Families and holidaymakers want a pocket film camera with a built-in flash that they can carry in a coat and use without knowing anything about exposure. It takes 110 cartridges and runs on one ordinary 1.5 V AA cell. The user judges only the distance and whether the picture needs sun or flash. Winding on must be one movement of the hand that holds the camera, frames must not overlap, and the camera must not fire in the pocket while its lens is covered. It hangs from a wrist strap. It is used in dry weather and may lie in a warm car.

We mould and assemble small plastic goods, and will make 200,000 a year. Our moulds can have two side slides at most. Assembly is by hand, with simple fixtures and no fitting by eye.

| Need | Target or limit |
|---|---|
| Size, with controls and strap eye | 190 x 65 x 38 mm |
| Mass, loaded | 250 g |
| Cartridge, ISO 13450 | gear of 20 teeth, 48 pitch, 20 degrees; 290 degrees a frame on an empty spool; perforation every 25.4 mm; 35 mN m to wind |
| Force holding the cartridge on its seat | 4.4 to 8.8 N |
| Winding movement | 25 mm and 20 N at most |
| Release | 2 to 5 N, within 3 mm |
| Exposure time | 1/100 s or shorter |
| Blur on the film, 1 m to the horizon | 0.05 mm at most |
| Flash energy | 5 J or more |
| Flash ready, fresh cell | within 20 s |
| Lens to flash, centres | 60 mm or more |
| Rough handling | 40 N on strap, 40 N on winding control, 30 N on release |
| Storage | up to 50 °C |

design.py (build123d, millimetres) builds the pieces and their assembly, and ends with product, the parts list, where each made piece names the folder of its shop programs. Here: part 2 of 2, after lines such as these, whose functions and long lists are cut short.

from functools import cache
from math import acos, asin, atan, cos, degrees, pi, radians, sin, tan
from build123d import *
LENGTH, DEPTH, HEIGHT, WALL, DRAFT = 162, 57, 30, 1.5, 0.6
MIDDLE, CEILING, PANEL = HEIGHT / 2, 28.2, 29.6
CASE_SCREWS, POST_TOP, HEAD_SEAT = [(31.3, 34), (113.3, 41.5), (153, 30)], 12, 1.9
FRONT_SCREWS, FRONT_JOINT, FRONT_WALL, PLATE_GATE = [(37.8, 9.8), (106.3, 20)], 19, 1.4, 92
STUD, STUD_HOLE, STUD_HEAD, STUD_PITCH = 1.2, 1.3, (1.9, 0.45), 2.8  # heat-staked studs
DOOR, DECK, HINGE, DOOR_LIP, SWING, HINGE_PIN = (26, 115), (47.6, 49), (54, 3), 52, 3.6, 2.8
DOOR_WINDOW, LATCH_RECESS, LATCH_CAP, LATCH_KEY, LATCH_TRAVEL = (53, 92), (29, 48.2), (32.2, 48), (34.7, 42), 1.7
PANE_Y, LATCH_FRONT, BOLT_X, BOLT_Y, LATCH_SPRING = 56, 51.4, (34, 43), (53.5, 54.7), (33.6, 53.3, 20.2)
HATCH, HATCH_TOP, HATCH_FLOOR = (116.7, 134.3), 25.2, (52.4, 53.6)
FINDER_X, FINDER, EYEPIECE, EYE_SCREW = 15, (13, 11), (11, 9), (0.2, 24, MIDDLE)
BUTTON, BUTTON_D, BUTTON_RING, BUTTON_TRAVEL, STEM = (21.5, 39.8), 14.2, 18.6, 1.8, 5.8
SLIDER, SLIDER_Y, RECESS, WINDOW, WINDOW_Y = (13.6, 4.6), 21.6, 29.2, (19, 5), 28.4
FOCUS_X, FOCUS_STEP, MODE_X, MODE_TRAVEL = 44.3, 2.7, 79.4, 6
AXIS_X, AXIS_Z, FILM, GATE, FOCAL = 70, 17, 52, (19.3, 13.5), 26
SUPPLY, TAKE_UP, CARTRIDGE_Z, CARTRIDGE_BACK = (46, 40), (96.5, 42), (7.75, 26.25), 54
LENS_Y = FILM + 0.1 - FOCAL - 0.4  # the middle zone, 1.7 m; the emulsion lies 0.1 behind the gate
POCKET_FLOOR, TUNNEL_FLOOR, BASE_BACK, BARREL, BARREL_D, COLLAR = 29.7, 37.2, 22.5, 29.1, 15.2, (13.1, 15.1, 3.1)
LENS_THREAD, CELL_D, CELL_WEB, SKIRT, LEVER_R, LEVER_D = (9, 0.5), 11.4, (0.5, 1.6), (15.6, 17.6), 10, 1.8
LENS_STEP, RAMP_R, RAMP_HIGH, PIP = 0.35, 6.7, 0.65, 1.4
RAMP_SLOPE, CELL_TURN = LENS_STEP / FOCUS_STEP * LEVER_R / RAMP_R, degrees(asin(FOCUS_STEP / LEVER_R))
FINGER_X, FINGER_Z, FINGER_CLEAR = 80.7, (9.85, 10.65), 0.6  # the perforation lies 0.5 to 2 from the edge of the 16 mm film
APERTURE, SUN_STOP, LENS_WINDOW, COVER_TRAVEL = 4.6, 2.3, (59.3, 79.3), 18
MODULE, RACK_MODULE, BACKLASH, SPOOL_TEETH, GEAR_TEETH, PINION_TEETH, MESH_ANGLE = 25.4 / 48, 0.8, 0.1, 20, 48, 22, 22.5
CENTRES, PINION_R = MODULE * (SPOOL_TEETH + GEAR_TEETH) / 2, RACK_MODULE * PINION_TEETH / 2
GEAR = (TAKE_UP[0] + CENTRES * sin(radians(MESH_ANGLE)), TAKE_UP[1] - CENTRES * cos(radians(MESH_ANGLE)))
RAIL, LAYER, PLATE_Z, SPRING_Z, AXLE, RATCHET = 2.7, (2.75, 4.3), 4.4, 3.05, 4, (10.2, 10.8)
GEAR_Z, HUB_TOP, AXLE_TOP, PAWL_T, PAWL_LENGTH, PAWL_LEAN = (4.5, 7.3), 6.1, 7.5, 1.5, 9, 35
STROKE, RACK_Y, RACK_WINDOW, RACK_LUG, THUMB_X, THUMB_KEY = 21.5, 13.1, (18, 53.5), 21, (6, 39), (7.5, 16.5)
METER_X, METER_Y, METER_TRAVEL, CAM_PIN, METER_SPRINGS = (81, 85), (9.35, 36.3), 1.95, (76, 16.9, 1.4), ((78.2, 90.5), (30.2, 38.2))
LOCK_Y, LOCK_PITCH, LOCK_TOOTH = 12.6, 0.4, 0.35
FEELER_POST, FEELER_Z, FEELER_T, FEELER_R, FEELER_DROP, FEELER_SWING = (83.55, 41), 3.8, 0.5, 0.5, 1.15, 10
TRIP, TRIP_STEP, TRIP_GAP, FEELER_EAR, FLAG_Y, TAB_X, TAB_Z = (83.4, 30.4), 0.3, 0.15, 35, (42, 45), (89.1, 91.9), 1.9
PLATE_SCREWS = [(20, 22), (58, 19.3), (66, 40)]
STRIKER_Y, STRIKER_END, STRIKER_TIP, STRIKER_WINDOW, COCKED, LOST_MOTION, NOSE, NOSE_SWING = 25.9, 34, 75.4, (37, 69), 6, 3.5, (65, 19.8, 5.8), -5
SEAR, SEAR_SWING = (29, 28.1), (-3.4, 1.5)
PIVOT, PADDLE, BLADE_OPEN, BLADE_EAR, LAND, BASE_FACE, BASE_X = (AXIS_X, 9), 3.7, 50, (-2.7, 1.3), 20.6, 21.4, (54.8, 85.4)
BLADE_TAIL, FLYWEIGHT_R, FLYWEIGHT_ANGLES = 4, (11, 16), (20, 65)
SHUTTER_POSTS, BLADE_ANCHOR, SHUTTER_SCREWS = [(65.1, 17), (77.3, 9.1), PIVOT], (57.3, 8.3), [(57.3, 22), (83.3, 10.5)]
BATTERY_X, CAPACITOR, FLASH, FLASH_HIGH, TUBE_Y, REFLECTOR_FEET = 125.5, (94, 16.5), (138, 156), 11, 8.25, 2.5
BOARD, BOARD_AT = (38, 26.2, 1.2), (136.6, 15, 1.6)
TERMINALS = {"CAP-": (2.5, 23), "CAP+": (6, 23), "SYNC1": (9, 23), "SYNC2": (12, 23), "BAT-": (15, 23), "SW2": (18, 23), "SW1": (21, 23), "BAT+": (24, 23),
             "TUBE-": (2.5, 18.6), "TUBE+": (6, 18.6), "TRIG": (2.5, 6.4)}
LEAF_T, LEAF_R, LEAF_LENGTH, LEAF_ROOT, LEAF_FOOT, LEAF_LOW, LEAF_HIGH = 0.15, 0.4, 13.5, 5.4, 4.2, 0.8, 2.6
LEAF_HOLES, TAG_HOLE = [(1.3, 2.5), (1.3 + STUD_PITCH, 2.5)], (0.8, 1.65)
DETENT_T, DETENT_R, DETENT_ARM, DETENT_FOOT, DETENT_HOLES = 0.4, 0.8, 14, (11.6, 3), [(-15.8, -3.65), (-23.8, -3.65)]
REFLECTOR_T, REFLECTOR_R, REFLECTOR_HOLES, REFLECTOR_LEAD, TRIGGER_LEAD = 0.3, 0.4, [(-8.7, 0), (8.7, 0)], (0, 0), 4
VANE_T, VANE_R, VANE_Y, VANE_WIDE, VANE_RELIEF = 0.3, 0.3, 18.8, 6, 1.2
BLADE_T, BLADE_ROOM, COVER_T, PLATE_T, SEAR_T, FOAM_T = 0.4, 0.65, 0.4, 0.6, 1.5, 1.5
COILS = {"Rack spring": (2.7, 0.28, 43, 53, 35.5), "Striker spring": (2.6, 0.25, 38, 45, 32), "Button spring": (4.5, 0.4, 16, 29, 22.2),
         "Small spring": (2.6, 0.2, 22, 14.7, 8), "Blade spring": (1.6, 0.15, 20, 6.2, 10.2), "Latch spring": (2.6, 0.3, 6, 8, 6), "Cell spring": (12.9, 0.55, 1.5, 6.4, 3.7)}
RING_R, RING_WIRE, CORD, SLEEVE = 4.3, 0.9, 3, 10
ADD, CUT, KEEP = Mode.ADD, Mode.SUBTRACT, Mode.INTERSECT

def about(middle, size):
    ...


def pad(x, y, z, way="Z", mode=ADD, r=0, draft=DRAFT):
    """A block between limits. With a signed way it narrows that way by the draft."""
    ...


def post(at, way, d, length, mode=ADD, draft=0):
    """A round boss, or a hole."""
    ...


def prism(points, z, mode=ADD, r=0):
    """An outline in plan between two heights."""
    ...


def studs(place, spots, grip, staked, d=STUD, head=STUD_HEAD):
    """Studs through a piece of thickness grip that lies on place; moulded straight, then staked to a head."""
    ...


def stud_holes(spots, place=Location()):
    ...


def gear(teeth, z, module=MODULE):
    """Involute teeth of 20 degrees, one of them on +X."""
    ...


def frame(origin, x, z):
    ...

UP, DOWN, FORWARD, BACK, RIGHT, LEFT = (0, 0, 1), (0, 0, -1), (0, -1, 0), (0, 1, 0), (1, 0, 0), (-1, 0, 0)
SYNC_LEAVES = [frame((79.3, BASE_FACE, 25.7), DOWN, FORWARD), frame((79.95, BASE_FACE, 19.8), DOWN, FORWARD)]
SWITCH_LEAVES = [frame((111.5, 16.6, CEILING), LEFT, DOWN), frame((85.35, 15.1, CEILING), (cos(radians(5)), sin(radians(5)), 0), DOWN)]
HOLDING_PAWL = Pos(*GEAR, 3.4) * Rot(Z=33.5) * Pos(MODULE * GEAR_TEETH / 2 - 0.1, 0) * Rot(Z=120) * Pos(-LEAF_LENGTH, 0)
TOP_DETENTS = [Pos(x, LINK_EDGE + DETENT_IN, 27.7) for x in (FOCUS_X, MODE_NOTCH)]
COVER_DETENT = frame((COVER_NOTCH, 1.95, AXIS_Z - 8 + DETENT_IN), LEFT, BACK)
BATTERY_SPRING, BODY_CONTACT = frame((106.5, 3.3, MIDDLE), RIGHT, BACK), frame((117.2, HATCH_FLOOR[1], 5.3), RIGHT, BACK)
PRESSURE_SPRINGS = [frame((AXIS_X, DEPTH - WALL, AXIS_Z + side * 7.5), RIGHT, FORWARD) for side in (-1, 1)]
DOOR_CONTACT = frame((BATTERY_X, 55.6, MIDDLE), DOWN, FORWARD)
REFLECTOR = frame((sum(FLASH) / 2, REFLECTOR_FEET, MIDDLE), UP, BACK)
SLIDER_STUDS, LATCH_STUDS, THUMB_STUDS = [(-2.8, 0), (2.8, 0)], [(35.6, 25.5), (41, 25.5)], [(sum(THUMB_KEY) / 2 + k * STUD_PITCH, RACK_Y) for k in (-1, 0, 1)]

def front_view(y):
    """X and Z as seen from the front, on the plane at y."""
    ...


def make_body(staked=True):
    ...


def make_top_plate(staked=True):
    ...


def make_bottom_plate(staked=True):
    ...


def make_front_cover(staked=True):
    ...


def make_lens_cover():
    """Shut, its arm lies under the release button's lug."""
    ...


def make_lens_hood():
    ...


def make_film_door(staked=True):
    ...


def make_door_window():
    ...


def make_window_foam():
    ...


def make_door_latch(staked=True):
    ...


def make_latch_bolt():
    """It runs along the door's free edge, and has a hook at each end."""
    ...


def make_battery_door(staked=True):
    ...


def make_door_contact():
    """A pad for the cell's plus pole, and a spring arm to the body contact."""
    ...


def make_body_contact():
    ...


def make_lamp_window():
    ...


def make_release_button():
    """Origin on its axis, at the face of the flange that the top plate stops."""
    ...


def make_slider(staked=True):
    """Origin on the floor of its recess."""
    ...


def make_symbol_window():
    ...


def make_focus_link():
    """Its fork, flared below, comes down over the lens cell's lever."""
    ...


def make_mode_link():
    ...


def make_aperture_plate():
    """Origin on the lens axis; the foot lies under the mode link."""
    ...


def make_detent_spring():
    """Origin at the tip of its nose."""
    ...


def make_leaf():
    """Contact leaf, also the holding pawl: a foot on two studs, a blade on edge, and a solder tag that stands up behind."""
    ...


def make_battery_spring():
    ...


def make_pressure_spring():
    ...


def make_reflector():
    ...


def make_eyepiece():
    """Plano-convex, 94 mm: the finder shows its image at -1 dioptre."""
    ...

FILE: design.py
def make_finder_lens():
    """Plano-concave, -33 mm."""
    with BuildPart() as p:
        pad(about(0, FINDER[0] - 0.1), (-1.2, 0), about(0, FINDER[1] - 0.1), "Y", r=0.8)
        pad(about(0, FINDER[0] + 3), (0, 2.2), about(0, FINDER[1] + 3), "Y", r=1)
        with Locations((0, 16.3, 0)):
            Sphere(16, mode=CUT)
    return p.part


def make_flash_window():
    wide = FLASH[1] - FLASH[0] - 0.1
    with BuildPart() as p:
        pad(about(0, wide), (-1.2, 0), about(0, FLASH_HIGH - 0.1), "Y", r=0.8)
        pad(about(0, wide), (0, 1.05), about(0, FLASH_HIGH + 2.4), "Y", r=0.8)
        for k in range(-4, 5):  # flutes that spread the light
            post((k * 1.8, 2.4, -FLASH_HIGH), "Z", 3.2, 2 * FLASH_HIGH, CUT)
    return p.part


def make_lens_cell(bore=LENS_THREAD[0], draft=0):
    """Origin at the middle of the lens. Its lever turns it on three ramps, and its skirt laps the shutter's collar and the barrel to keep light out."""
    (front, back), middle = CELL_WEB, sum(CELL_WEB) / 2
    with BuildPart() as p:
        for y, way, skirt, tube in ((front, "-Y", 2.9, 3.1), (back, "Y", 3.6, 4.3)):
            post((0, middle, 0), way, SKIRT[1], back - middle + skirt, draft=DRAFT)
            post((0, y, 0), way, SKIRT[0], skirt, CUT, -DRAFT)
            post((0, y, 0), way, CELL_D, tube, draft=DRAFT)
        for turn in (0, 120, 240):
            with BuildSketch(Plane(Rot(Y=turn) * Pos(0, back, 5))):
                Polygon((-2.6, 0), (2.6, 0), (2.6, RAMP_HIGH + 2.6 * RAMP_SLOPE), (-2.6, RAMP_HIGH - 2.6 * RAMP_SLOPE), align=None)
            extrude(amount=3)
        pad(about(0, 1.2), CELL_WEB, (SKIRT[0] / 2, LEVER_R))
        post((0, front, LEVER_R), "Y", LEVER_D, back - front)
        post((0, 3, 0), "-Y", bore, 6, CUT, draft)
        post((0, 6, 0), "-Y", 9.6, 3, CUT, 4)
    return p.part


def make_shutter_base(staked=True):
    with BuildPart() as p:
        pad(BASE_X, (BASE_FACE, BASE_BACK), (6.5, 25.7), "Y", r=1)
        post((AXIS_X, BASE_BACK, AXIS_Z), "Y", COLLAR[1], COLLAR[2], draft=DRAFT)
        post((AXIS_X, BASE_BACK, AXIS_Z), "Y", COLLAR[0], COLLAR[2], CUT, -DRAFT)
        post((AXIS_X, BASE_FACE, AXIS_Z), "-Y", 2 * PADDLE + 0.6, BASE_FACE - LAND)
        pad((AXIS_X, 78), (LAND, BASE_FACE), (12.5, 14))
        post((PIVOT[0], BASE_FACE, PIVOT[1]), "-Y", 4, BASE_FACE - LAND)
        post((AXIS_X, BASE_BACK, AXIS_Z), "-Y", APERTURE + 1.6, BASE_BACK - LAND, CUT, degrees(atan(0.8 / (BASE_BACK - LAND))))
        for x, z in SHUTTER_POSTS:
            post((x, BASE_FACE, z), "-Y", 2.4 if (x, z) != PIVOT else 2, BASE_FACE - LAND + BLADE_ROOM)
        studs(front_view(LAND - BLADE_ROOM), SHUTTER_POSTS, COVER_T, staked)
        studs(front_view(BASE_FACE), [(BLADE_ANCHOR[0] - STUD / 2, BLADE_ANCHOR[1] - 0.1)], 3, staked)  # the blade spring hooks here
        for x, z in SHUTTER_SCREWS:
            post((x, BASE_FACE, z), "Y", 1.9, 1.1, CUT)
        for place in SYNC_LEAVES:
            studs(place, LEAF_HOLES, LEAF_T, staked)
    return p.part

def make_blade():
    """Origin on its pivot. The flyweight that trails the paddle sets the time; it swings outside the aperture and the shut stop."""
    arm, (inner, outer), (lead, end) = AXIS_Z - PIVOT[1], FLYWEIGHT_R, FLYWEIGHT_ANGLES
    with BuildSketch() as flyweight:
        with BuildLine():
            rim, edge = CenterArc((0, 0), outer, 90 + lead, end - lead), CenterArc((0, 0), inner, 90, end)
            Line(edge @ 0, rim @ 0)
            Line(edge @ 1, rim @ 1)
        make_face()
        fillet(flyweight.vertices(), 0.5)
    with BuildPart() as p:
        with BuildSketch() as outline:
            Polygon((-1.6, 0), (1.6, 0), (2.6, arm - 1), (-2.6, arm - 1), align=None)
            Polygon((-0.7, -BLADE_TAIL), (0.7, -BLADE_TAIL), (0.7, 0), (-0.7, 0), align=None)
            Circle(2.2)
            with Locations((0, arm)):
                Circle(PADDLE)
            with Locations(BLADE_EAR):
                Circle(1.1)
                Circle(0.3, mode=CUT)
            Circle(1.06, mode=CUT)
            add(flyweight.sketch)
            fillet(outline.vertices().sort_by_distance((-PADDLE / 2, inner))[:2], 0.6)
        extrude(amount=BLADE_T)
    return p.part


def make_shutter_cover():
    with BuildPart() as p:
        prism([(63.4, 15), (66, 13.2), (71.5, 13.2), (71.5, 10.7), (68.3, 10.7), (68.3, 6.6), (79, 6.6), (79, 11), (75, 21.6), (63.4, 21.6)], (0, COVER_T), r=0.5)
        post((AXIS_X, AXIS_Z, 0), "Z", APERTURE + 0.8, 1, CUT)
        stud_holes(SHUTTER_POSTS)
    return p.part


def make_striker():
    x, y, top = NOSE
    with BuildPart() as p:
        pad((STRIKER_END, STRIKER_TIP), about(STRIKER_Y, 5.4), LAYER)
        pad((STRIKER_WINDOW[0], STRIKER_WINDOW[1] + 3), about(STRIKER_Y, 3), LAYER, mode=CUT)
        pad((STRIKER_END, STRIKER_WINDOW[0]), about(STRIKER_Y, 2.8), (WALL + 0.1, LAYER[0]))
        pad((STRIKER_END, STRIKER_WINDOW[0]), (18, STRIKER_Y), LAYER)  # the rack pushes here
        cam = CAM_PIN[1] + CAM_PIN[2] / 2
        prism([(76.4, cam), (76.4, 21), (75.6, 23.2), (73.5, 23.2), (75, 22), (75, 20), (70.6, 20), (70.6, cam + METER_TRAVEL + 0.05), (CAM_PIN[0] - 0.5, cam)], LAYER)  # cam for the metering slide; its corner clears the pinion
        pad((x, 75), (y + 1.2, y + 2), LAYER)  # spring arm and nose
        prism([(x, y), (x + 0.5, y), (x + 2.3, y + 1.2), (x + 2.3, y + 2), (x, y + 2)], (LAYER[0], top))
    return p.part


def make_sear():
    """Origin on its pivot: one arm holds the striker, the button's wedge turns the other."""
    reach = STRIKER_END + COCKED - SEAR[0] - 0.1
    with BuildPart() as p:
        prism([(0, -1), (4, 0.5), (reach, 0.5), (reach, 2.2), (5, 2.6), (-1, 2.8), (-2.45, 4), (-2.45, 13.5), (-5, 13.5), (-5, 2), (-2, -1.5)], (0, SEAR_T), r=0.2)
        post((0, 0, 0), "Z", 5.6, SEAR_T)
        post((0, 0, 0), "Z", 2.5, SEAR_T, CUT)
    return p.part


def make_rack():
    pitch, line = pi * RACK_MODULE, GEAR[1] - PINION_R
    root, half = line - 1.25 * RACK_MODULE, pitch / 4 - BACKLASH / 2
    flank = lambda k: half - k * RACK_MODULE * tan(radians(20))
    with BuildPart() as p:
        pad((THUMB_KEY[0] - 1, RACK_WINDOW[1] + 5.5), about(RACK_Y, 5.4), LAYER)
        pad((THUMB_KEY[0] - 1, 24.5), about(RACK_Y, 7), LAYER)
        pad((RACK_WINDOW[1] + 5.5, GEAR[0] + 2 * pitch), (LOCK_Y, root), LAYER)
        pad((RACK_WINDOW[0], RACK_WINDOW[1] + 3.2), about(RACK_Y, 3), LAYER, mode=CUT)
        pad((THUMB_KEY[0] - 1, RACK_WINDOW[0]), about(RACK_Y, 2.8), (WALL + 0.1, LAYER[0]))
        pad((THUMB_KEY[0] + 0.5, RACK_WINDOW[0] - 1.5), about(RACK_Y, 2.6), (3, LAYER[1]), mode=CUT)
        pad((STRIKER_END - LOST_MOTION - 3, STRIKER_END - LOST_MOTION), (RACK_Y + 2, RACK_LUG), LAYER)
        with BuildSketch(Plane.XY.offset(LAYER[0])):
            with Locations(*[(GEAR[0] + (1.5 - k) * pitch, line) for k in range(12)]):
                Polygon((-flank(-1.25), root - line), (flank(-1.25), root - line), (flank(1), RACK_MODULE), (-flank(1), RACK_MODULE), align=None)
        extrude(amount=LAYER[1] - LAYER[0])
        with BuildSketch(Plane.XY.offset(LAYER[0])):  # saw teeth that the metering slide locks
            with Locations(*[(METER_X[1] - k * LOCK_PITCH, LOCK_Y) for k in range(1, 65)]):
                Polygon((0, 0), (LOCK_TOOTH, 0), (0, LOCK_TOOTH), align=None)
        extrude(amount=LAYER[1] - LAYER[0], mode=CUT)
        stud_holes(THUMB_STUDS, Pos(0, 0, 2))
    return p.part


def make_thumb_slide(staked=True):
    with BuildPart() as p:
        pad(THUMB_X, about(RACK_Y + 2, 13), (-1.5, -0.05), r=2)
        for k in range(10):
            post((THUMB_X[0] + 3 + 2 * k, RACK_Y - 5, -1.75), "Y", 1.3, 14, CUT)
        pad(THUMB_KEY, about(RACK_Y, 1.6), (-0.05, WALL + 0.1))
        studs(Pos(0, 0, WALL + 0.1), THUMB_STUDS, 1.4, staked)
    return p.part


def make_pinion():
    with BuildPart() as p:
        gear(PINION_TEETH, LAYER, RACK_MODULE)
        with BuildSketch(Plane.XY.offset(LAYER[1])):
            Circle(4)
            Rectangle(8, 6.2, mode=KEEP)
        extrude(amount=HUB_TOP - LAYER[1])
        post((0, 0, 0), "Z", AXLE + 0.1, 8, CUT)
    return p.part


def make_drive_pawl():
    """Four straight spring arms that push end-on, on a hub that the pinion's flats turn."""
    at = lambda r, angle: Vector(r, 0).rotate(Axis.Z, angle)
    tip, heel, back = at(RATCHET[1] - 0.05, -0.3), at(RATCHET[1] - 0.9, -0.3), at(PAWL_LENGTH + 1, -90 - PAWL_LEAN)
    with BuildSketch() as arm:
        Polygon(tip, heel, heel + back, tip + back, align=None)
        Polygon(at(5, -52), at(5, -85), at(9.8, -72), at(9.8, -52), align=None)
    with BuildPart() as p:
        with BuildSketch():
            Circle(5.4)
            with PolarLocations(0, 4):
                add(arm.sketch)
        extrude(amount=PAWL_T)
        with BuildSketch():
            Circle(4.03)
            Rectangle(9, 6.26, mode=KEEP)
        extrude(amount=PAWL_T, mode=CUT)
    return p.part


def make_advance_gear():
    """48 teeth outside, and as many ratchet teeth inside the rim."""
    step = 2 * pi / GEAR_TEETH
    with BuildPart() as p:
        gear(GEAR_TEETH, GEAR_Z)
        prism([(r * cos(k * step), r * sin(k * step)) for k in range(GEAR_TEETH) for r in RATCHET[::-1]], (GEAR_Z[0], HUB_TOP + 0.05), CUT)
        post((0, 0, 0), "Z", AXLE + 0.1, 8, CUT)
    return p.part


def make_metering_slide():
    """The feeler's step holds it back. Tripped, it locks the rack until the fired striker draws it and the feeler out."""
    low, tall, head = (WALL + 0.05, RAIL - 0.1), (WALL + 0.05, LAYER[1]), LOCK_Y - METER_TRAVEL
    (spring, _), (_, seat), (x, y, d) = *METER_SPRINGS, CAM_PIN
    with BuildPart() as p:
        pad(METER_X, METER_Y, low)
        pad(METER_X, (METER_Y[0], head), tall)
        with BuildSketch(Plane.XY.offset(low[1])):
            with Locations(*[(METER_X[1] + 0.03 - k * LOCK_PITCH, head) for k in range(1, 11)]):
                Polygon((0, 0), (LOCK_TOOTH - 0.04, 0), (0, LOCK_TOOTH - 0.04), align=None)
        extrude(amount=LAYER[1] - low[1])
        pad((x - 1, METER_X[0]), about(y, d + 0.2), low)
        post((x, y, low[0]), "Z", d, tall[1] - tall[0])  # rides on the striker's cam
        pad((TRIP[0], METER_X[1]), (28.9, TRIP[1] - TRIP_GAP), tall)  # one lug pushes the feeler's step, the other pulls its ear
        pad((METER_X[1] - 1, METER_X[1]), (FEELER_EAR + 0.1, METER_Y[1]), tall)
        pad((spring + 1.5, METER_X[0] + 0.5), (FEELER_EAR, seat + 1.5), low)
        pad(about(spring, 3), (seat, seat + 1.5), tall)
    return p.part


# The feeler's flat part, from its tab round to its flag, and on to the tab again; the flag's outline in Y and Z
FEELER_BEND = FEELER_T + FEELER_R
FLAG_ROOT, TAB_ROOT, FINGER_TIP = FINGER_X + FEELER_BEND, METER_SPRINGS[1][1] + FEELER_BEND, FILM - FINGER_CLEAR
FEELER_BACK = [(TAB_X[1], TAB_ROOT), (TAB_X[1], 42), (85.6, 42.6), (85.6, FLAG_Y[1]), (FLAG_ROOT, FLAG_Y[1])]
FEELER_FRONT = [(FLAG_ROOT, FLAG_Y[0]), (FLAG_ROOT, TRIP[1] - 1), (TRIP[0], TRIP[1] - 1), TRIP, (TRIP[0] + TRIP_STEP, TRIP[1]), (TRIP[0] + TRIP_STEP, FEELER_EAR - 1.4),
                (85.6, FEELER_EAR - 1.4), (85.6, FEELER_EAR), (TRIP[0] + TRIP_STEP, FEELER_EAR), (TRIP[0] + TRIP_STEP, 37.8), (87.5, TAB_ROOT), (TAB_X[0], TAB_ROOT)]
FLAG = [(FLAG_Y[1], 9.2), (FINGER_TIP - 1.3, FINGER_Z[0]), (FINGER_TIP, FINGER_Z[0]), (FINGER_TIP, FINGER_Z[1]), (FINGER_TIP - 1.3, FINGER_Z[1]), (FLAG_Y[0], 11.6)]


def feeler_slot():
    """Its front end stops the finger's drop."""
    x, y = FEELER_POST
    return SlotCenterPoint((x, y + (0.35 - FEELER_DROP) / 2), (x, y + 0.3), 1.7)


def make_feeler():
    """Slotted over its post. The finger drops into the perforation and swings on with the film, which takes the step from under the slide's lug."""
    middle, top, r = FEELER_Z + FEELER_T / 2, FEELER_Z + FEELER_BEND + 0.1, FEELER_R + FEELER_T / 2
    with BuildPart() as p:
        prism(FEELER_BACK + FEELER_FRONT, (FEELER_Z, FEELER_Z + FEELER_T))
        for plane, wide, path in ((Plane.XZ.offset(-FLAG_Y[1]), FLAG_Y, [(FLAG_ROOT + 0.1, middle), (FLAG_ROOT - r, middle), (FLAG_ROOT - r, top)]),
                                  (Plane.YZ.offset(TAB_X[0]), TAB_X, [(TAB_ROOT + 0.1, middle), (TAB_ROOT - r, middle), (TAB_ROOT - r, TAB_Z)])):
            with BuildSketch(plane):
                with BuildLine():
                    FilletPolyline(*path, radius=r)
                trace(line_width=FEELER_T)
            extrude(amount=wide[1] - wide[0], dir=plane.z_dir)
        with BuildSketch(Plane.YZ.offset(FINGER_X)) as flag:
            Polygon((FLAG_Y[0], top), (FLAG_Y[1], top), *FLAG, align=None)
            fillet(flag.vertices().group_by(Axis.X)[-1], 0.2)
        extrude(amount=FEELER_T, dir=RIGHT)
        with BuildSketch(Plane.XY.offset(FEELER_Z)):
            feeler_slot()
        extrude(amount=FEELER_T, mode=CUT)
    return p.part


def make_mechanism_plate():
    with BuildPart() as p:
        prism([(14.5, 9.7), (89, 9.7), (89, 30), (93.5, 35.5), (93.5, 43), (14.5, 43)], (0, PLATE_T), r=1.5)
        pad((NOSE[0] - 1.5, 86), (19, 24), (0, PLATE_T), mode=CUT, r=1)
        pad((FINGER_X - 1, FLAG_ROOT + 1), (FLAG_Y[0] - 0.6, 45), (0, PLATE_T), mode=CUT, r=0.5)
        post((*CASE_SCREWS[0], 0), "Z", 5.2, PLATE_T, CUT)
        post((BUTTON[0] + STEM, BUTTON[1], 0), "Z", 3.1, PLATE_T, CUT)
        for x, y in PLATE_SCREWS:
            post((x, y, 0), "Z", 1.7, PLATE_T, CUT)
    return p.part


def make_flash_board():
    with BuildPart() as p:
        Box(*BOARD, align=Align.MIN)
    return p.part


def make_coil(name):
    outer, wire, _, _, fitted = COILS[name]
    with BuildPart() as p:
        post((0, 0, 0), "Z", outer, fitted)
        post((0, 0, 0), "Z", outer - 2 * wire, fitted, CUT)
    return p.part


# Bought parts
def make_screw(d, length):
    with BuildPart() as p:
        post((0, 0, 0), "Z", 1.9 * d, 0.83 * d)
        chamfer(p.edges().sort_by(Axis.Z)[-1], 0.3 * d)
        post((0, 0, 0), "-Z", d, length - 0.8 * d)
        post((0, 0, 0.8 * d - length), "-Z", d, 0.8 * d, draft=27)
        for wide, long in ((0.25 * d, d), (d, 0.25 * d)):
            pad(about(0, wide), about(0, long), (0.35 * d, d), mode=CUT)
    return p.part


def make_round(*steps, bore=0):
    """Diameters and lengths, one on another along Z."""
    with BuildPart() as p:
        z = 0
        for d, length in steps:
            post((0, 0, z), "Z", d, length)
            z += length
        if bore:
            post((0, 0, 0), "Z", bore, z, CUT)
    return p.part


def make_flash_tube():
    """Along X from its middle; the lead of its trigger band stands back through the reflector."""
    with BuildPart() as p:
        post((-10.6, 0, 0), "X", 3.2, 21.2)
        post((-11.8, 0, 0), "X", 0.7, 23.6)
        post((0, 0, 0), "Y", 0.5, TRIGGER_LEAD)
    return p.part


def make_taking_lens():
    """It is screwed to focus on a collimator, with the cell on the body's pips and its lever upright, and locked with lacquer."""
    with BuildPart() as p:
        Cylinder(LENS_THREAD[0] / 2, 5)
        for side in (-1, 1):
            with Locations((0, 0, side * (2.5 - 25))):
                Sphere(25, mode=KEEP)
    return p.part


def make_capacitor():
    with BuildPart() as p:
        post((0, 0, 0), "Z", 14, 22)
        for side in (-1, 1):
            post((0, side * 2.5, 22), "Z", 0.8, 2)
    return p.part


def make_cartridge():  # 110 cartridge to ISO 13450, its outline
    with BuildPart() as p:
        with BuildSketch(Plane.XY.offset(CARTRIDGE_Z[0])):
            with Locations(SUPPLY):
                Circle(9.75)
            with Locations(TAKE_UP):
                Circle(12)
            Polygon((43, 49.2), (50, 42), (55.7, 42), (55.7, 47), (84.5, 47), (84.5, 42), TAKE_UP, (TAKE_UP[0], CARTRIDGE_BACK), (51, CARTRIDGE_BACK), align=None)
        extrude(amount=CARTRIDGE_Z[1] - CARTRIDGE_Z[0])
        pad((57, 83.2), (46, FILM), about(AXIS_Z, 16.4), mode=CUT)
        pad((74, 83.2), (FILM, FILM + 1.2), (9.5, 11), mode=CUT)  # pawl recess, behind the film's perforations
        post((*TAKE_UP, CARTRIDGE_Z[0]), "Z", 9.1, 1, CUT)
        post((*TAKE_UP, CARTRIDGE_Z[0] + 1), "Z", 20, 16.1, CUT)
    return p.part


def make_cartridge_spool():
    with BuildPart() as p:
        gear(SPOOL_TEETH, (5.5, CARTRIDGE_Z[0] - 0.1))
        post((0, 0, CARTRIDGE_Z[0] - 0.1), "Z", 9, 1.15)
        post((0, 0, CARTRIDGE_Z[0] + 1.05), "Z", 14, 16)
    return p.part


def make_eye_screw():
    with BuildPart() as p:
        post((0, 0, 0), "-Z", 2, 4)
        post((0, 0, 0), "Z", 3.4, 0.7)
        with Locations(Pos(0, 0, 2.9) * Rot(X=90)):
            Torus(1.9, 0.6)
    return p.part


def make_strap_ring():
    with BuildPart() as p:
        Torus(RING_R, RING_WIRE / 2)
    return p.part


SLEEVE_AT = frame((-12, 19.3, 16.5), (0.74, -0.67, 0), (0.67, 0.74, 0))


def make_sleeve():
    with BuildPart() as p:
        with BuildSketch():
            SlotOverall(2 * CORD + 0.7, CORD + 0.6)
            SlotOverall(2 * CORD + 0.04, CORD - 0.02, mode=CUT)
        extrude(amount=SLEEVE / 2, both=True)
    return p.part


def make_strap():
    spot = lambda side, along: (SLEEVE_AT * Pos(side * 1.53, 0, along)).position
    up, end, floor = spot(0, 1) - spot(0, 0), SLEEVE / 2, CORD / 2 + 0.05
    with BuildPart() as p:
        with BuildLine() as path:
            Line(spot(-1, end), spot(-1, -end))
            Spline(spot(-1, -end), (-23, 9.6, 15.5), (-33, 3.6, 13.5), (-46, floor + 0.4, 8), (-66, floor + 0.1, -10), (-80, floor, -40), (-92, floor, -68), (-108, floor, -66),
                   (-108, floor, -35), (-82, floor + 0.1, 3), (-48, floor + 0.2, 15.5), (-32, 2.6, 17.3), (-21.2, 7, 17), spot(1, -end), tangents=(-up, up), tangent_scalars=(1, 1))
            Line(spot(1, -end), spot(1, end))
            Spline(spot(1, end), (-5.9, 24.9, 18.1), (-4.8, 28.6, 19.5), (-3.3, 31.8, 19.1), (-2.8, 32.7, 17.1), (-3.7, 31.5, 15.2), (-5.8, 28.7, 15.3), spot(-1, end), tangents=(up, -up), tangent_scalars=(1, 1))
        for edge in path.edges():
            with BuildSketch(Plane(edge @ 0, z_dir=edge % 0)):
                Circle(CORD / 2)
            sweep(path=edge, is_frenet=True)
    return p.part


def world(point):
    x, y, z = point
    return [x, -z, y]


if __name__ == "__main__":
    small, detent, leaf, pressure_spring = make_coil("Small spring"), make_detent_spring(), make_leaf(), make_pressure_spring()
    slider, window, long_screw, screw, short_screw = make_slider(), make_symbol_window(), make_screw(2.2, 16), make_screw(1.7, 6), make_screw(1.4, 3.5)
    plate_top, along_y = PLATE_Z + PLATE_T, Rot(X=-90)
    ear = (PIVOT[0] + BLADE_EAR[0], LAND - 1.25, PIVOT[1] + BLADE_EAR[1])
    # Each coil spring: its bodies, the middle of its first end, and the way that it points
    seats = {"Rack spring-1": ("rack", "frame", (RACK_WINDOW[0], RACK_Y, SPRING_Z), RIGHT),
             "Striker spring-1": ("striker", "frame", (STRIKER_WINDOW[0], STRIKER_Y, SPRING_Z), RIGHT),
             "Button spring-1": ("frame", "button", (BUTTON[0] + STEM, BUTTON[1], plate_top), UP),
             "Blade spring-1": ("blade", "frame", ear, (BLADE_ANCHOR[0] - ear[0], 0, BLADE_ANCHOR[1] - ear[2])),
             "Small spring-1": ("frame", "sear", (16, 36.1, SPRING_Z), RIGHT),
             "Small spring-2": ("frame", "meter", (METER_SPRINGS[0][0], METER_SPRINGS[1][0], SPRING_Z), BACK),
             "Small spring-3": ("frame", "feeler", (METER_SPRINGS[0][1], METER_SPRINGS[1][0], SPRING_Z), BACK),
             "Cell spring-1": ("frame", "cell", (AXIS_X, BASE_BACK, AXIS_Z), BACK),
             "Latch spring-1": ("latch", "door", LATCH_SPRING, LEFT)}
    seat = {name: Location(Plane(at, z_dir=way)) for name, (_, _, at, way) in seats.items()}
    assembly = Compound(children=[
        make_body(),  # Body-1
        make_top_plate(),  # Top plate-1
        make_bottom_plate(),  # Bottom plate-1
        make_front_cover(),  # Front cover-1
        make_lens_cover(),  # Lens cover-1
        make_lens_hood(),  # Lens hood-1
        make_film_door(),  # Film door-1
        make_door_window(),  # Door window-1
        frame((sum(DOOR_WINDOW) / 2, 55, AXIS_Z), RIGHT, FORWARD) * make_window_foam(),  # Window foam-1
        *[place * pressure_spring for place in PRESSURE_SPRINGS],  # Pressure spring
        make_door_latch(),  # Door latch-1
        make_latch_bolt(),  # Latch bolt-1
        make_battery_door(),  # Battery door-1
        DOOR_CONTACT * make_door_contact(),  # Door contact-1
        BODY_CONTACT * make_body_contact(),  # Body contact-1
        BATTERY_SPRING * make_battery_spring(),  # Battery spring-1
        make_lamp_window(),  # Lamp window-1

        Pos(*BUTTON, CEILING) * make_release_button(),  # Release button-1
        *[Pos(x, SLIDER_Y, RECESS) * slider for x in (FOCUS_X, MODE_X)],  # Slider
        *[Pos(x, WINDOW_Y, RECESS) * window for x in (FOCUS_X, MODE_X + MODE_TRAVEL / 2)],  # Symbol window
        make_focus_link(),  # Focus link-1
        make_mode_link(),  # Mode link-1
        Pos(AXIS_X, VANE_Y, AXIS_Z) * make_aperture_plate(),  # Aperture plate-1
        *[place * detent for place in [Pos(0, 0, -DETENT_T) * top for top in TOP_DETENTS] + [COVER_DETENT]],  # Detent spring
        *[place * leaf for place in SWITCH_LEAVES],  # Switch contact
        *[place * leaf for place in SYNC_LEAVES],  # Sync contact
        HOLDING_PAWL * leaf,  # Holding pawl-1
        Pos(FINDER_X, 53.4, MIDDLE) * make_eyepiece(),  # Eyepiece-1
        Pos(FINDER_X, FRONT_WALL, MIDDLE) * make_finder_lens(),  # Finder lens-1
        Pos(AXIS_X, LENS_Y, AXIS_Z) * make_lens_cell(),  # Lens cell-1
        Pos(AXIS_X, LENS_Y, AXIS_Z) * along_y * make_taking_lens(),  # Taking lens-1
        make_shutter_base(),  # Shutter base-1
        front_view(LAND - 0.05) * Pos(*PIVOT) * make_blade(),  # Blade-1
        front_view(LAND - BLADE_ROOM) * make_shutter_cover(),  # Shutter cover-1
        make_striker(),  # Striker-1
        Pos(*SEAR, LAYER[0]) * make_sear(),  # Sear-1
        make_rack(),  # Rack-1
        make_thumb_slide(),  # Thumb slide-1
        Pos(*GEAR) * Rot(Z=-90) * make_pinion(),  # Pinion-1
        Pos(*GEAR, LAYER[1]) * Rot(Z=-90) * make_drive_pawl(),  # Drive pawl-1
        Pos(*GEAR) * make_advance_gear(),  # Advance gear-1
        make_metering_slide(),  # Metering slide-1
        make_feeler(),  # Feeler-1
        Pos(0, 0, PLATE_Z) * make_mechanism_plate(),  # Mechanism plate-1
        seat["Rack spring-1"] * make_coil("Rack spring"),  # Rack spring-1
        seat["Striker spring-1"] * make_coil("Striker spring"),  # Striker spring-1
        seat["Button spring-1"] * make_coil("Button spring"),  # Button spring-1
        seat["Blade spring-1"] * make_coil("Blade spring"),  # Blade spring-1
        *[seat[f"Small spring-{k}"] * small for k in (1, 2, 3)],  # Small spring
        seat["Cell spring-1"] * make_coil("Cell spring"),  # Cell spring-1
        seat["Latch spring-1"] * make_coil("Latch spring"),  # Latch spring-1
        frame(BOARD_AT, BACK, RIGHT) * make_flash_board(),  # Flash board-1
        Pos(sum(FLASH) / 2, FRONT_WALL, MIDDLE) * make_flash_window(),  # Flash window-1
        REFLECTOR * make_reflector(),  # Reflector-1
        Pos(sum(FLASH) / 2, TUBE_Y, MIDDLE) * make_flash_tube(),  # Flash tube-1
        frame((CAPACITOR[0], POCKET_FLOOR - 1.2, CAPACITOR[1]), RIGHT, FORWARD) * make_capacitor(),  # Capacitor-1
        Pos(BATTERY_X, 5.05, MIDDLE) * along_y * make_round((14.3, 49.1), (5.1, 1.2)),  # Battery-1
        make_cartridge(),  # Cartridge-1
        Pos(*TAKE_UP) * Rot(Z=MESH_ANGLE - 90 + 180 / SPOOL_TEETH) * make_cartridge_spool(),  # Cartridge spool-1
        *[Pos(x, y, HEAD_SEAT) * Rot(X=180) * long_screw for x, y in CASE_SCREWS],  # Case screw
        *[Pos(x, POCKET_FLOOR, z) * along_y * long_screw for x, z in FRONT_SCREWS],  # Case screw
        *[front_view(BASE_FACE) * Pos(*spot) * screw for spot in SHUTTER_SCREWS],  # Shutter screw
        *[Pos(x, y, plate_top) * short_screw for x, y in PLATE_SCREWS],  # Plate screw
        Pos(*GEAR, AXLE_TOP + 0.3) * screw,  # Gear screw-1
        Pos(*GEAR, AXLE_TOP) * make_round((5, 0.3), bore=2.2),  # Washer-1
        frame(EYE_SCREW, UP, LEFT) * make_eye_screw(),  # Strap eye-1
        Pos(-6.6, 25.8, MIDDLE) * Rot(Z=-25) * Rot(X=35) * make_strap_ring(),  # Strap ring-1
        SLEEVE_AT * make_sleeve(),  # Strap sleeve-1
        make_strap(),  # Strap-1
    ])
    assembly.locate(Rot(X=90))

    def made(material, finish, *names, **more):
        return {name: {"folder": name.lower().replace(" ", "_"), "material": material, "finish": finish, **more} for name in names}

    def joint(name, kind, moves, at, axis, span=None, on="frame", **more):
        return {"name": name, "type": kind, "on": on, "moves": moves, "at": world(at), "axis": world(axis), **({"range": span} if span else {}), **more}

    def put(*copies, way=UP, travel=12, **more):
        return {"put": list(copies), "from": world(way), "travel": travel, **more}

    def wire(terminal, colour, *points):
        u, v = TERMINALS[terminal]
        route = [*map(Vector, points), Vector(BOARD_AT[0] + BOARD[2] * (points[-1][0] > BOARD_AT[0]), BOARD_AT[1] + u, BOARD_AT[2] + v)]
        ways = [(route[min(k + 1, len(route) - 1)] - route[max(k - 1, 0)]).normalized() for k in range(len(route))]
        return {"d": 0.7, "finish": f"{colour} plastic", "through": [["frame", world(point), world(way)] for point, way in zip(route, ways)]}

    def tab(leaf_place):
        return (leaf_place * Pos(LEAF_ROOT / 2, LEAF_FOOT, TAG_HOLE[1] + TAG_HOLE[0] / 2)).position

    BLACK, ORANGE, WRIST_STRAP = "#1d1d20 plastic", "#f4570f plastic", "wrist strap of braided cord with crimp sleeve and split ring"
    turn = degrees(STROKE / PINION_R)
    product = {
        "name": "Pocket 110 film camera with flash",
        "yearly": 200000,
        "pieces": {
            **made("PC-ABS", BLACK, "Body"),
            **made("ABS", BLACK, "Top plate", "Bottom plate", "Front cover", "Lens cover", "Lens hood", "Film door", "Door latch", "Battery door", "Thumb slide", "Lens cell", "Shutter base"),
            **made("ABS", ORANGE, "Slider", "Focus link", "Mode link"),
            **made("ABS", "#c9c9ce plastic", "Release button"),
            **made("acrylic", "clear", "Door window", "Symbol window", "Eyepiece", "Finder lens", "Flash window"),
            **made("acrylic", "#e2b891 plastic", "Lamp window"),
            **made("acetal (POM)", BLACK, "Latch bolt", "Striker", "Metering slide"),
            **made("acetal (POM)", "white plastic", "Rack", "Advance gear"),
            **made("PA6-GF30", "#e6dfc8 plastic", "Pinion"),
            **made("PA6", "#e6dfc8 plastic", "Drive pawl", flexible=True),
            **made("steel DC01", "zinc steel", "Mechanism plate", "Sear"),
            **made("steel DC01", "blackened steel", "Shutter cover", "Aperture plate"),
            **made("stainless steel 304", "steel", "Feeler"),
            **made("spring steel", "blackened steel", "Blade"),
            **made("spring steel", "blackened steel", "Detent spring", "Pressure spring", flexible=True),
            **made("spring steel", "nickel", "Battery spring", "Door contact", flexible=True),
            **made("phosphor bronze", "silver", "Switch contact", "Sync contact", "Holding pawl", folder="leaf", flexible=True),
            **made("brass C260", "nickel", "Body contact"),
            **made("aluminium 1050-H14", "aluminium", "Reflector"),
            **made("foam", "black foam", "Window foam"),
            **made("spring steel", "steel", *COILS),
            **made("FR4", "green", "Flash board"),
            "Taking lens": {"bought": "coated glass triplet lens 26 mm f/5.6, in a mount M9 x 0.5", "finish": "clear", "material": "glass", "grams": 0.7,
                            "threads": [{"male": True, "d": LENS_THREAD[0], "pitch": LENS_THREAD[1], "from": [0, 0, -2], "to": [0, 0, 2]}]},
            "Flash tube": {"bought": "xenon flash lamp 3.2 x 21, 330 V 8 J, with trigger lead", "finish": "clear", "material": "glass", "grams": 0.3},
            "Capacitor": {"bought": "photoflash capacitor 120 uF -0 +20% 330 V, 14 x 22", "finish": "dark blue plastic", "grams": 5},
            "Battery": {"bought": "CELL AA"},
            "Cartridge": {"bought": "110 film cartridge", "finish": BLACK, "material": "PS", "grams": 8},
            "Cartridge spool": {"bought": "110 film cartridge", "finish": BLACK, "material": "PS", "grams": 2},
            "Case screw": {"bought": "TAPPING 2.2x16"}, "Shutter screw": {"bought": "TAPPING 1.7x6"}, "Plate screw": {"bought": "TAPPING 1.4x3.5"},
            "Gear screw": {"bought": "TAPPING 1.7x6"}, "Washer": {"bought": "ISO7089 M2"},
            "Strap eye": {"bought": "screw eye 2 x 4", "finish": "nickel", "material": "steel", "grams": 0.3,
                          "threads": [{"male": True, "d": 2, "pitch": -0.6, "from": [0, 0, 0], "to": [0, 0, -4]}]},
            "Strap ring": {"bought": WRIST_STRAP, "finish": "nickel", "material": "steel", "grams": 0.15},
            "Strap sleeve": {"bought": WRIST_STRAP, "finish": "blackened steel", "material": "brass", "grams": 0.5},
            "Strap": {"bought": WRIST_STRAP, "finish": "black fabric", "material": "fabric", "grams": 2, "flexible": True}},
        "bodies": {"frame": ["Body-1"],
                   "door": ["Film door-1", "Door window-1", "Window foam-1", "Pressure spring-1", "Pressure spring-2"],
                   "latch": ["Door latch-1", "Latch bolt-1"], "hatch": ["Battery door-1", "Door contact-1"], "cover": ["Lens cover-1"],
                   "button": ["Release button-1"], "sear": ["Sear-1"], "striker": ["Striker-1"], "blade": ["Blade-1"],
                   "rack": ["Rack-1", "Thumb slide-1"], "pinion": ["Pinion-1", "Drive pawl-1"], "gear": ["Advance gear-1"], "spool": ["Cartridge spool-1"],
                   "meter": ["Metering slide-1"], "feeler": ["Feeler-1"], "focus": ["Slider-1", "Focus link-1"], "cell": ["Lens cell-1", "Taking lens-1"],
                   "mode": ["Slider-2", "Mode link-1", "Aperture plate-1"]},
        "joins": [*[[a, f"{b}-1", "stake"] for b, held in {
                      "Top plate": ["Detent spring-1", "Detent spring-2", "Switch contact-1", "Switch contact-2"], "Bottom plate": ["Holding pawl-1"],
                      "Front cover": ["Lens hood-1", "Reflector-1", "Battery spring-1", "Detent spring-3"], "Body": ["Body contact-1"],
                      "Film door": ["Pressure spring-1", "Pressure spring-2"], "Door latch": ["Latch bolt-1"], "Battery door": ["Door contact-1"],
                      "Shutter base": ["Shutter cover-1", "Sync contact-1", "Sync contact-2"], "Thumb slide": ["Rack-1"], "Slider": ["Focus link-1"]}.items() for a in held],
                  ["Mode link-1", "Slider-2", "stake"], ["Aperture plate-1", "Slider-2", "stake"],
                  *[[a, f"{b}-1", "glue"] for b, held in {
                      "Top plate": ["Symbol window-1", "Symbol window-2"], "Front cover": ["Finder lens-1", "Flash window-1"],
                      "Body": ["Eyepiece-1", "Lamp window-1", "Capacitor-1"], "Film door": ["Door window-1", "Window foam-1"]}.items() for a in held],
                  ["Strap ring-1", "Strap eye-1", "linked"]],
        "joints": [joint("door", "hinge", "door", (AXIS_X, *HINGE), LEFT, [0, 98], after={"latch": LATCH_TRAVEL}, holds_by=["Latch bolt-1", "Body-1"]),
                   joint("latch", "slide", "latch", (39, 55.5, 25.5), LEFT, [0, LATCH_TRAVEL], on="door"),
                   joint("hatch", "slide", "hatch", (BATTERY_X, 56, MIDDLE), DOWN, [0, 27], comes_out=True, holds_by=["Door contact-1", "Body-1"]),
                   joint("cover", "slide", "cover", (51, 2, AXIS_Z), RIGHT, [0, COVER_TRAVEL], holds_by=["Detent spring-3", "Lens cover-1"]),
                   joint("focus", "slide", "focus", (FOCUS_X, SLIDER_Y, RECESS), RIGHT, [-FOCUS_STEP, FOCUS_STEP], holds_by=["Detent spring-1", "Focus link-1"]),
                   joint("lens", "screw", "cell", (AXIS_X, LENS_Y, AXIS_Z), BACK, [-CELL_TURN - 1, CELL_TURN + 1], pitch=360 * LENS_STEP / CELL_TURN),
                   joint("mode", "slide", "mode", (MODE_X, SLIDER_Y, RECESS), RIGHT, [0, MODE_TRAVEL], holds_by=["Detent spring-2", "Mode link-1"]),
                   # The rack's own lug pushes the striker, whose nose bends past the blade
                   joint("advance", "slide", "rack", (20, RACK_Y, SPRING_Z), RIGHT, [0, STROKE], after={"nose": NOSE_SWING, "striker": STROKE - LOST_MOTION}),
                   joint("pinion", "hinge", "pinion", (*GEAR, SPRING_Z), UP),
                   joint("wind", "hinge", "gear", (*GEAR, 6.5), UP),
                   joint("spool", "hinge", "spool", (*TAKE_UP, 6.5), UP),
                   joint("meter", "slide", "meter", (sum(METER_X) / 2, 30, 2), BACK, [0, METER_TRAVEL]),
                   joint("feeler", "turn-slide", "feeler", (FEELER_POST[0], FEELER_POST[1] - FEELER_DROP, FEELER_Z), BACK, {"slide": [0, FEELER_DROP], "turn": [0, FEELER_SWING]},
                         about=world(DOWN), after={"striker": COCKED}),
                   joint("striker", "slide", "striker", (55, STRIKER_Y, SPRING_Z), RIGHT, [0, STROKE - LOST_MOTION], holds_by=["Sear-1", "Striker-1"]),
                   joint("button", "slide", "button", (BUTTON[0] + STEM, BUTTON[1], MIDDLE), DOWN, [0, BUTTON_TRAVEL]),
                   joint("sear", "hinge", "sear", (*SEAR, SPRING_Z), UP, list(SEAR_SWING)),
                   joint("blade", "hinge", "blade", (PIVOT[0], LAND, PIVOT[1]), BACK, [0, BLADE_OPEN])],
        "couples": [{"follows": "pinion", "drive": "advance", "ratio": turn / STROKE, "between": ["Pinion-1", "Rack-1"]},
                    {"follows": "spool", "drive": "wind", "ratio": -GEAR_TEETH / SPOOL_TEETH, "between": ["Cartridge spool-1", "Advance gear-1"]}],
        "followers": [{"joint": "lens", "between": ["Lens cell-1", "Focus link-1"], "pushed": True},
                      {"joint": "meter", "between": ["Metering slide-1", "Striker-1", "Feeler-1", "Rack-1"], "toward": 1},
                      {"joint": "feeler.slide", "between": ["Feeler-1", "Metering slide-1"], "toward": 1},
                      {"joint": "blade", "between": ["Blade-1", "nose"], "toward": -1},
                      {"joint": "sear", "between": ["Sear-1", "Striker-1", "Release button-1"], "toward": -1}],
        "limbs": [{"name": "nose", "of": "Striker-1", "box": [[NOSE[0] - 1, NOSE[1] - 0.05, 2], [74.9, 21.9, 6]], "at": world((74.9, NOSE[1] + 1.6, 3.5)), "axis": world(UP), "range": [NOSE_SWING, 0]}],
        # The mode link's cam bends the second switch contact through the first, and the blade the sync contacts likewise
        "bends": [["Drive pawl-1", "Advance gear-1"], ["Holding pawl-1", "Advance gear-1"], ["Detent spring-1", "Focus link-1"], ["Detent spring-2", "Mode link-1"],
                  ["Detent spring-3", "Lens cover-1"], ["Switch contact-1", "Mode link-1"], ["Switch contact-2", "Mode link-1"], ["Sync contact-1", "Blade-1"],
                  ["Door contact-1", "Body contact-1"], ["Door contact-1", "Body-1"]],
        "springs": [{"copy": name, "from": [a, world(at)], "to": [b, world(Vector(at) + Vector(way).normalized() * COILS[name[:-2]][4])]} for name, (a, b, at, way) in seats.items()],
        # The board comes with the tube's three wires; the others are soldered along its top edge before the top plate goes on
        "cables": [wire("BAT-", "black", (103.8, 3.55, MIDDLE), (105, 6, 13.5), (112, 8, 15), (115, 11, 22), (120, 18, 25.3), (132, 29, 25)),
                   wire("BAT+", "red", (BATTERY_X, HATCH_FLOOR[1], 4.7), (BATTERY_X, 51, 4.7), (120, 47, 5.5), (116, 45.8, 10), (115.8, 45.5, 18), (119, 44, 23.5), (125, 42, 25), (133, 39.5, 24.8)),
                   wire("SW1", "yellow", tab(SWITCH_LEAVES[0]), (110, 23, 26), (118, 28, 26), (132, 35, 25.3)),
                   wire("SW2", "yellow", tab(SWITCH_LEAVES[1]), (90, 9.5, 25.8), (100, 8, 25.4), (112, 8.5, 25.4), (122, 23, 26.2), (132, 32, 25.3)),
                   wire("CAP-", "black", (CAPACITOR[0], 4.5, CAPACITOR[1] + 2.5), (95.5, 3, 22), (99, 3, 25.4), (112, 3.5, 25.4), (126, 10.5, 25.4), (133, 16.5, 24.8)),
                   wire("CAP+", "red", (CAPACITOR[0], 4.5, CAPACITOR[1] - 2.5), (96.5, 3.8, 17), (97, 4.2, 23), (100, 4.2, 25.4), (112, 4.7, 25.4), (126, 13, 25.4), (133, 20, 24.8)),
                   wire("SYNC1", "blue", tab(SYNC_LEAVES[0]), (85, 17, 23), (86, 8, 24), (92, 5.4, 25.4), (112, 5.9, 25.4), (126, 16, 25.4), (133, 23, 24.8)),
                   wire("SYNC2", "white", tab(SYNC_LEAVES[1]), (85.5, 17, 18.5), (86.5, 10, 22.5), (93, 6.6, 25), (112, 7.1, 25.4), (126, 19, 25.4), (133, 26, 24.8)),
                   wire("TUBE-", "black", (FLASH[0] - 2.4, TUBE_Y, MIDDLE), (135.4, 11, 17), (134.6, 15.5, 20)),
                   wire("TUBE+", "red", (FLASH[1] + 2.4, TUBE_Y, MIDDLE), (158, 12, 18), (147, 18, 20.2), (141, 21, 20.2)),
                   wire("TRIG", "white", (sum(FLASH) / 2, TUBE_Y + TRIGGER_LEAD, MIDDLE), (146, 15, 11.5), (141, 17.5, 8))],
        "spec": {"volts": 1.5, "size": [None, None, DEPTH],
                 "loads": [{"on": "Strap eye-1", "newtons": 40, "way": world(LEFT)}, {"joint": "advance", "newtons": 40}, {"joint": "button", "newtons": 30}],
                 # The work is 35 mN m at the cartridge's spool, stated at the pinion ahead of the ratchet
                 "work": [{"drive": "advance", "by": "finger", "out": "pinion", "travel": round(turn), "newtons": 35 * GEAR_TEETH / SPOOL_TEETH}]},

        "order": [
            {"group": "shutter", "steps": [put("Shutter base-1"), *[put(name, way=FORWARD) for name in ("Blade-1", "Shutter cover-1", "Sync contact-1", "Sync contact-2", "Blade spring-1")]]},
            {"group": "front", "steps": [put("Front cover-1"), *[put(name, way=BACK, travel=25) for name in (
                "Finder lens-1", "Flash window-1", "Flash tube-1", "Reflector-1", "Battery spring-1", "Lens cover-1", "Detent spring-3", "Lens hood-1")]]},
            {"group": "door", "steps": [put("Film door-1"), put("Door window-1", "Door latch-1", way=BACK),
                                        *[put(name, way=FORWARD) for name in ("Window foam-1", "Pressure spring-1", "Pressure spring-2", "Latch bolt-1", "Latch spring-1")]]},
            {"group": "base", "steps": [put("Bottom plate-1"), put("Thumb slide-1", way=DOWN), *[put(name, travel=15) for name in (
                "Metering slide-1", "Small spring-2", "Feeler-1", "Small spring-3", "Rack-1", "Rack spring-1", "Striker-1", "Striker spring-1", "Sear-1", "Small spring-1", "Mechanism plate-1")],
                put("Plate screw-1", "Plate screw-2", "Plate screw-3"), *map(put, ("Pinion-1", "Drive pawl-1", "Advance gear-1", "Holding pawl-1", "Washer-1", "Gear screw-1"))]},
            {"group": "top", "steps": [put("Top plate-1"), put("Slider-1", "Slider-2", "Symbol window-1", "Symbol window-2"), *[put(name, way=DOWN, travel=20) for name in (
                "Focus link-1", "Mode link-1", "Aperture plate-1", "Detent spring-1", "Detent spring-2", "Switch contact-1", "Switch contact-2")]]},
            {"group": "hatch", "steps": [put("Battery door-1"), {"put": ["Door contact-1"], "path": [world((0, -1.45, 0)), world((0, 0, 25))]}]},
            {"group": "core", "steps": [put("Body-1"), put("Eyepiece-1", "Lamp window-1", "Body contact-1", way=BACK), *[put(name, way=FORWARD, travel=35) for name in (
                "Lens cell-1", "Taking lens-1", "Cell spring-1", "@shutter", "Shutter screw-1", "Shutter screw-2", "Capacitor-1", "@front")],
                put("Case screw-4", "Case screw-5", way=BACK, travel=45)]},
            put("@door"), put("@core", way=FORWARD, travel=15, aside={name: world((-LATCH_TRAVEL, 0, 0)) for name in ("Door latch-1", "Latch bolt-1")}),
            {"put": ["@base"], "path": [world(move) for move in ((0, 0, -5.6), (0, -2.6, 0), (0, 0, -15))]},
            {"put": ["Flash board-1"], "path": [world(move) for move in ((0, -4, 0), (0, 0, 30))]},
            put("Button spring-1", travel=28), put("Release button-1", travel=30), put("@top", travel=22),
            put("Case screw-1", "Case screw-2", "Case screw-3", way=DOWN, travel=20),
            # The user loads the cartridge through the open door
            put("Cartridge-1", "Cartridge spool-1", way=BACK, travel=30),
            put("Battery-1", way=BACK, travel=55), put("@hatch", way=DOWN, travel=30), put("Strap eye-1", way=LEFT),
            {"put": ["Strap ring-1", "Strap sleeve-1", "Strap-1"], "in_place": "opened"}],
        "show": [{"move": {"focus": FOCUS_STEP, "mode": MODE_TRAVEL}, "seconds": 0.8},
                 {"move": {"nose": NOSE_SWING, "advance": LOST_MOTION, "wind": turn * LOST_MOTION / STROKE}, "seconds": 0.15},
                 {"move": {"advance": STROKE, "wind": turn, "striker": STROKE - LOST_MOTION}, "seconds": 1},
                 {"move": {"feeler.turn": FEELER_SWING / 2}, "seconds": 0.2},
                 {"move": {"advance": 0, "striker": COCKED, "nose": 0}, "seconds": 0.6},
                 {"move": {"button": BUTTON_TRAVEL}, "seconds": 0.4},
                 {"move": {"striker": 2.3}, "seconds": 0.2}, {"light": True, "seconds": 0.3}, {"move": {"striker": 0}, "seconds": 0.1}, {"move": {"feeler.turn": 0}, "seconds": 0.1},
                 {"light": False, "move": {"button": 0}, "seconds": 0.3}, {"move": {"latch": LATCH_TRAVEL}, "seconds": 0.4}, {"move": {"door": 95}, "seconds": 1.2}],
    }
    for name in ("Body", "Top plate", "Bottom plate", "Front cover", "Film door", "Door latch", "Battery door", "Shutter base", "Thumb slide", "Slider"):
        product["pieces"][name]["set"] = True
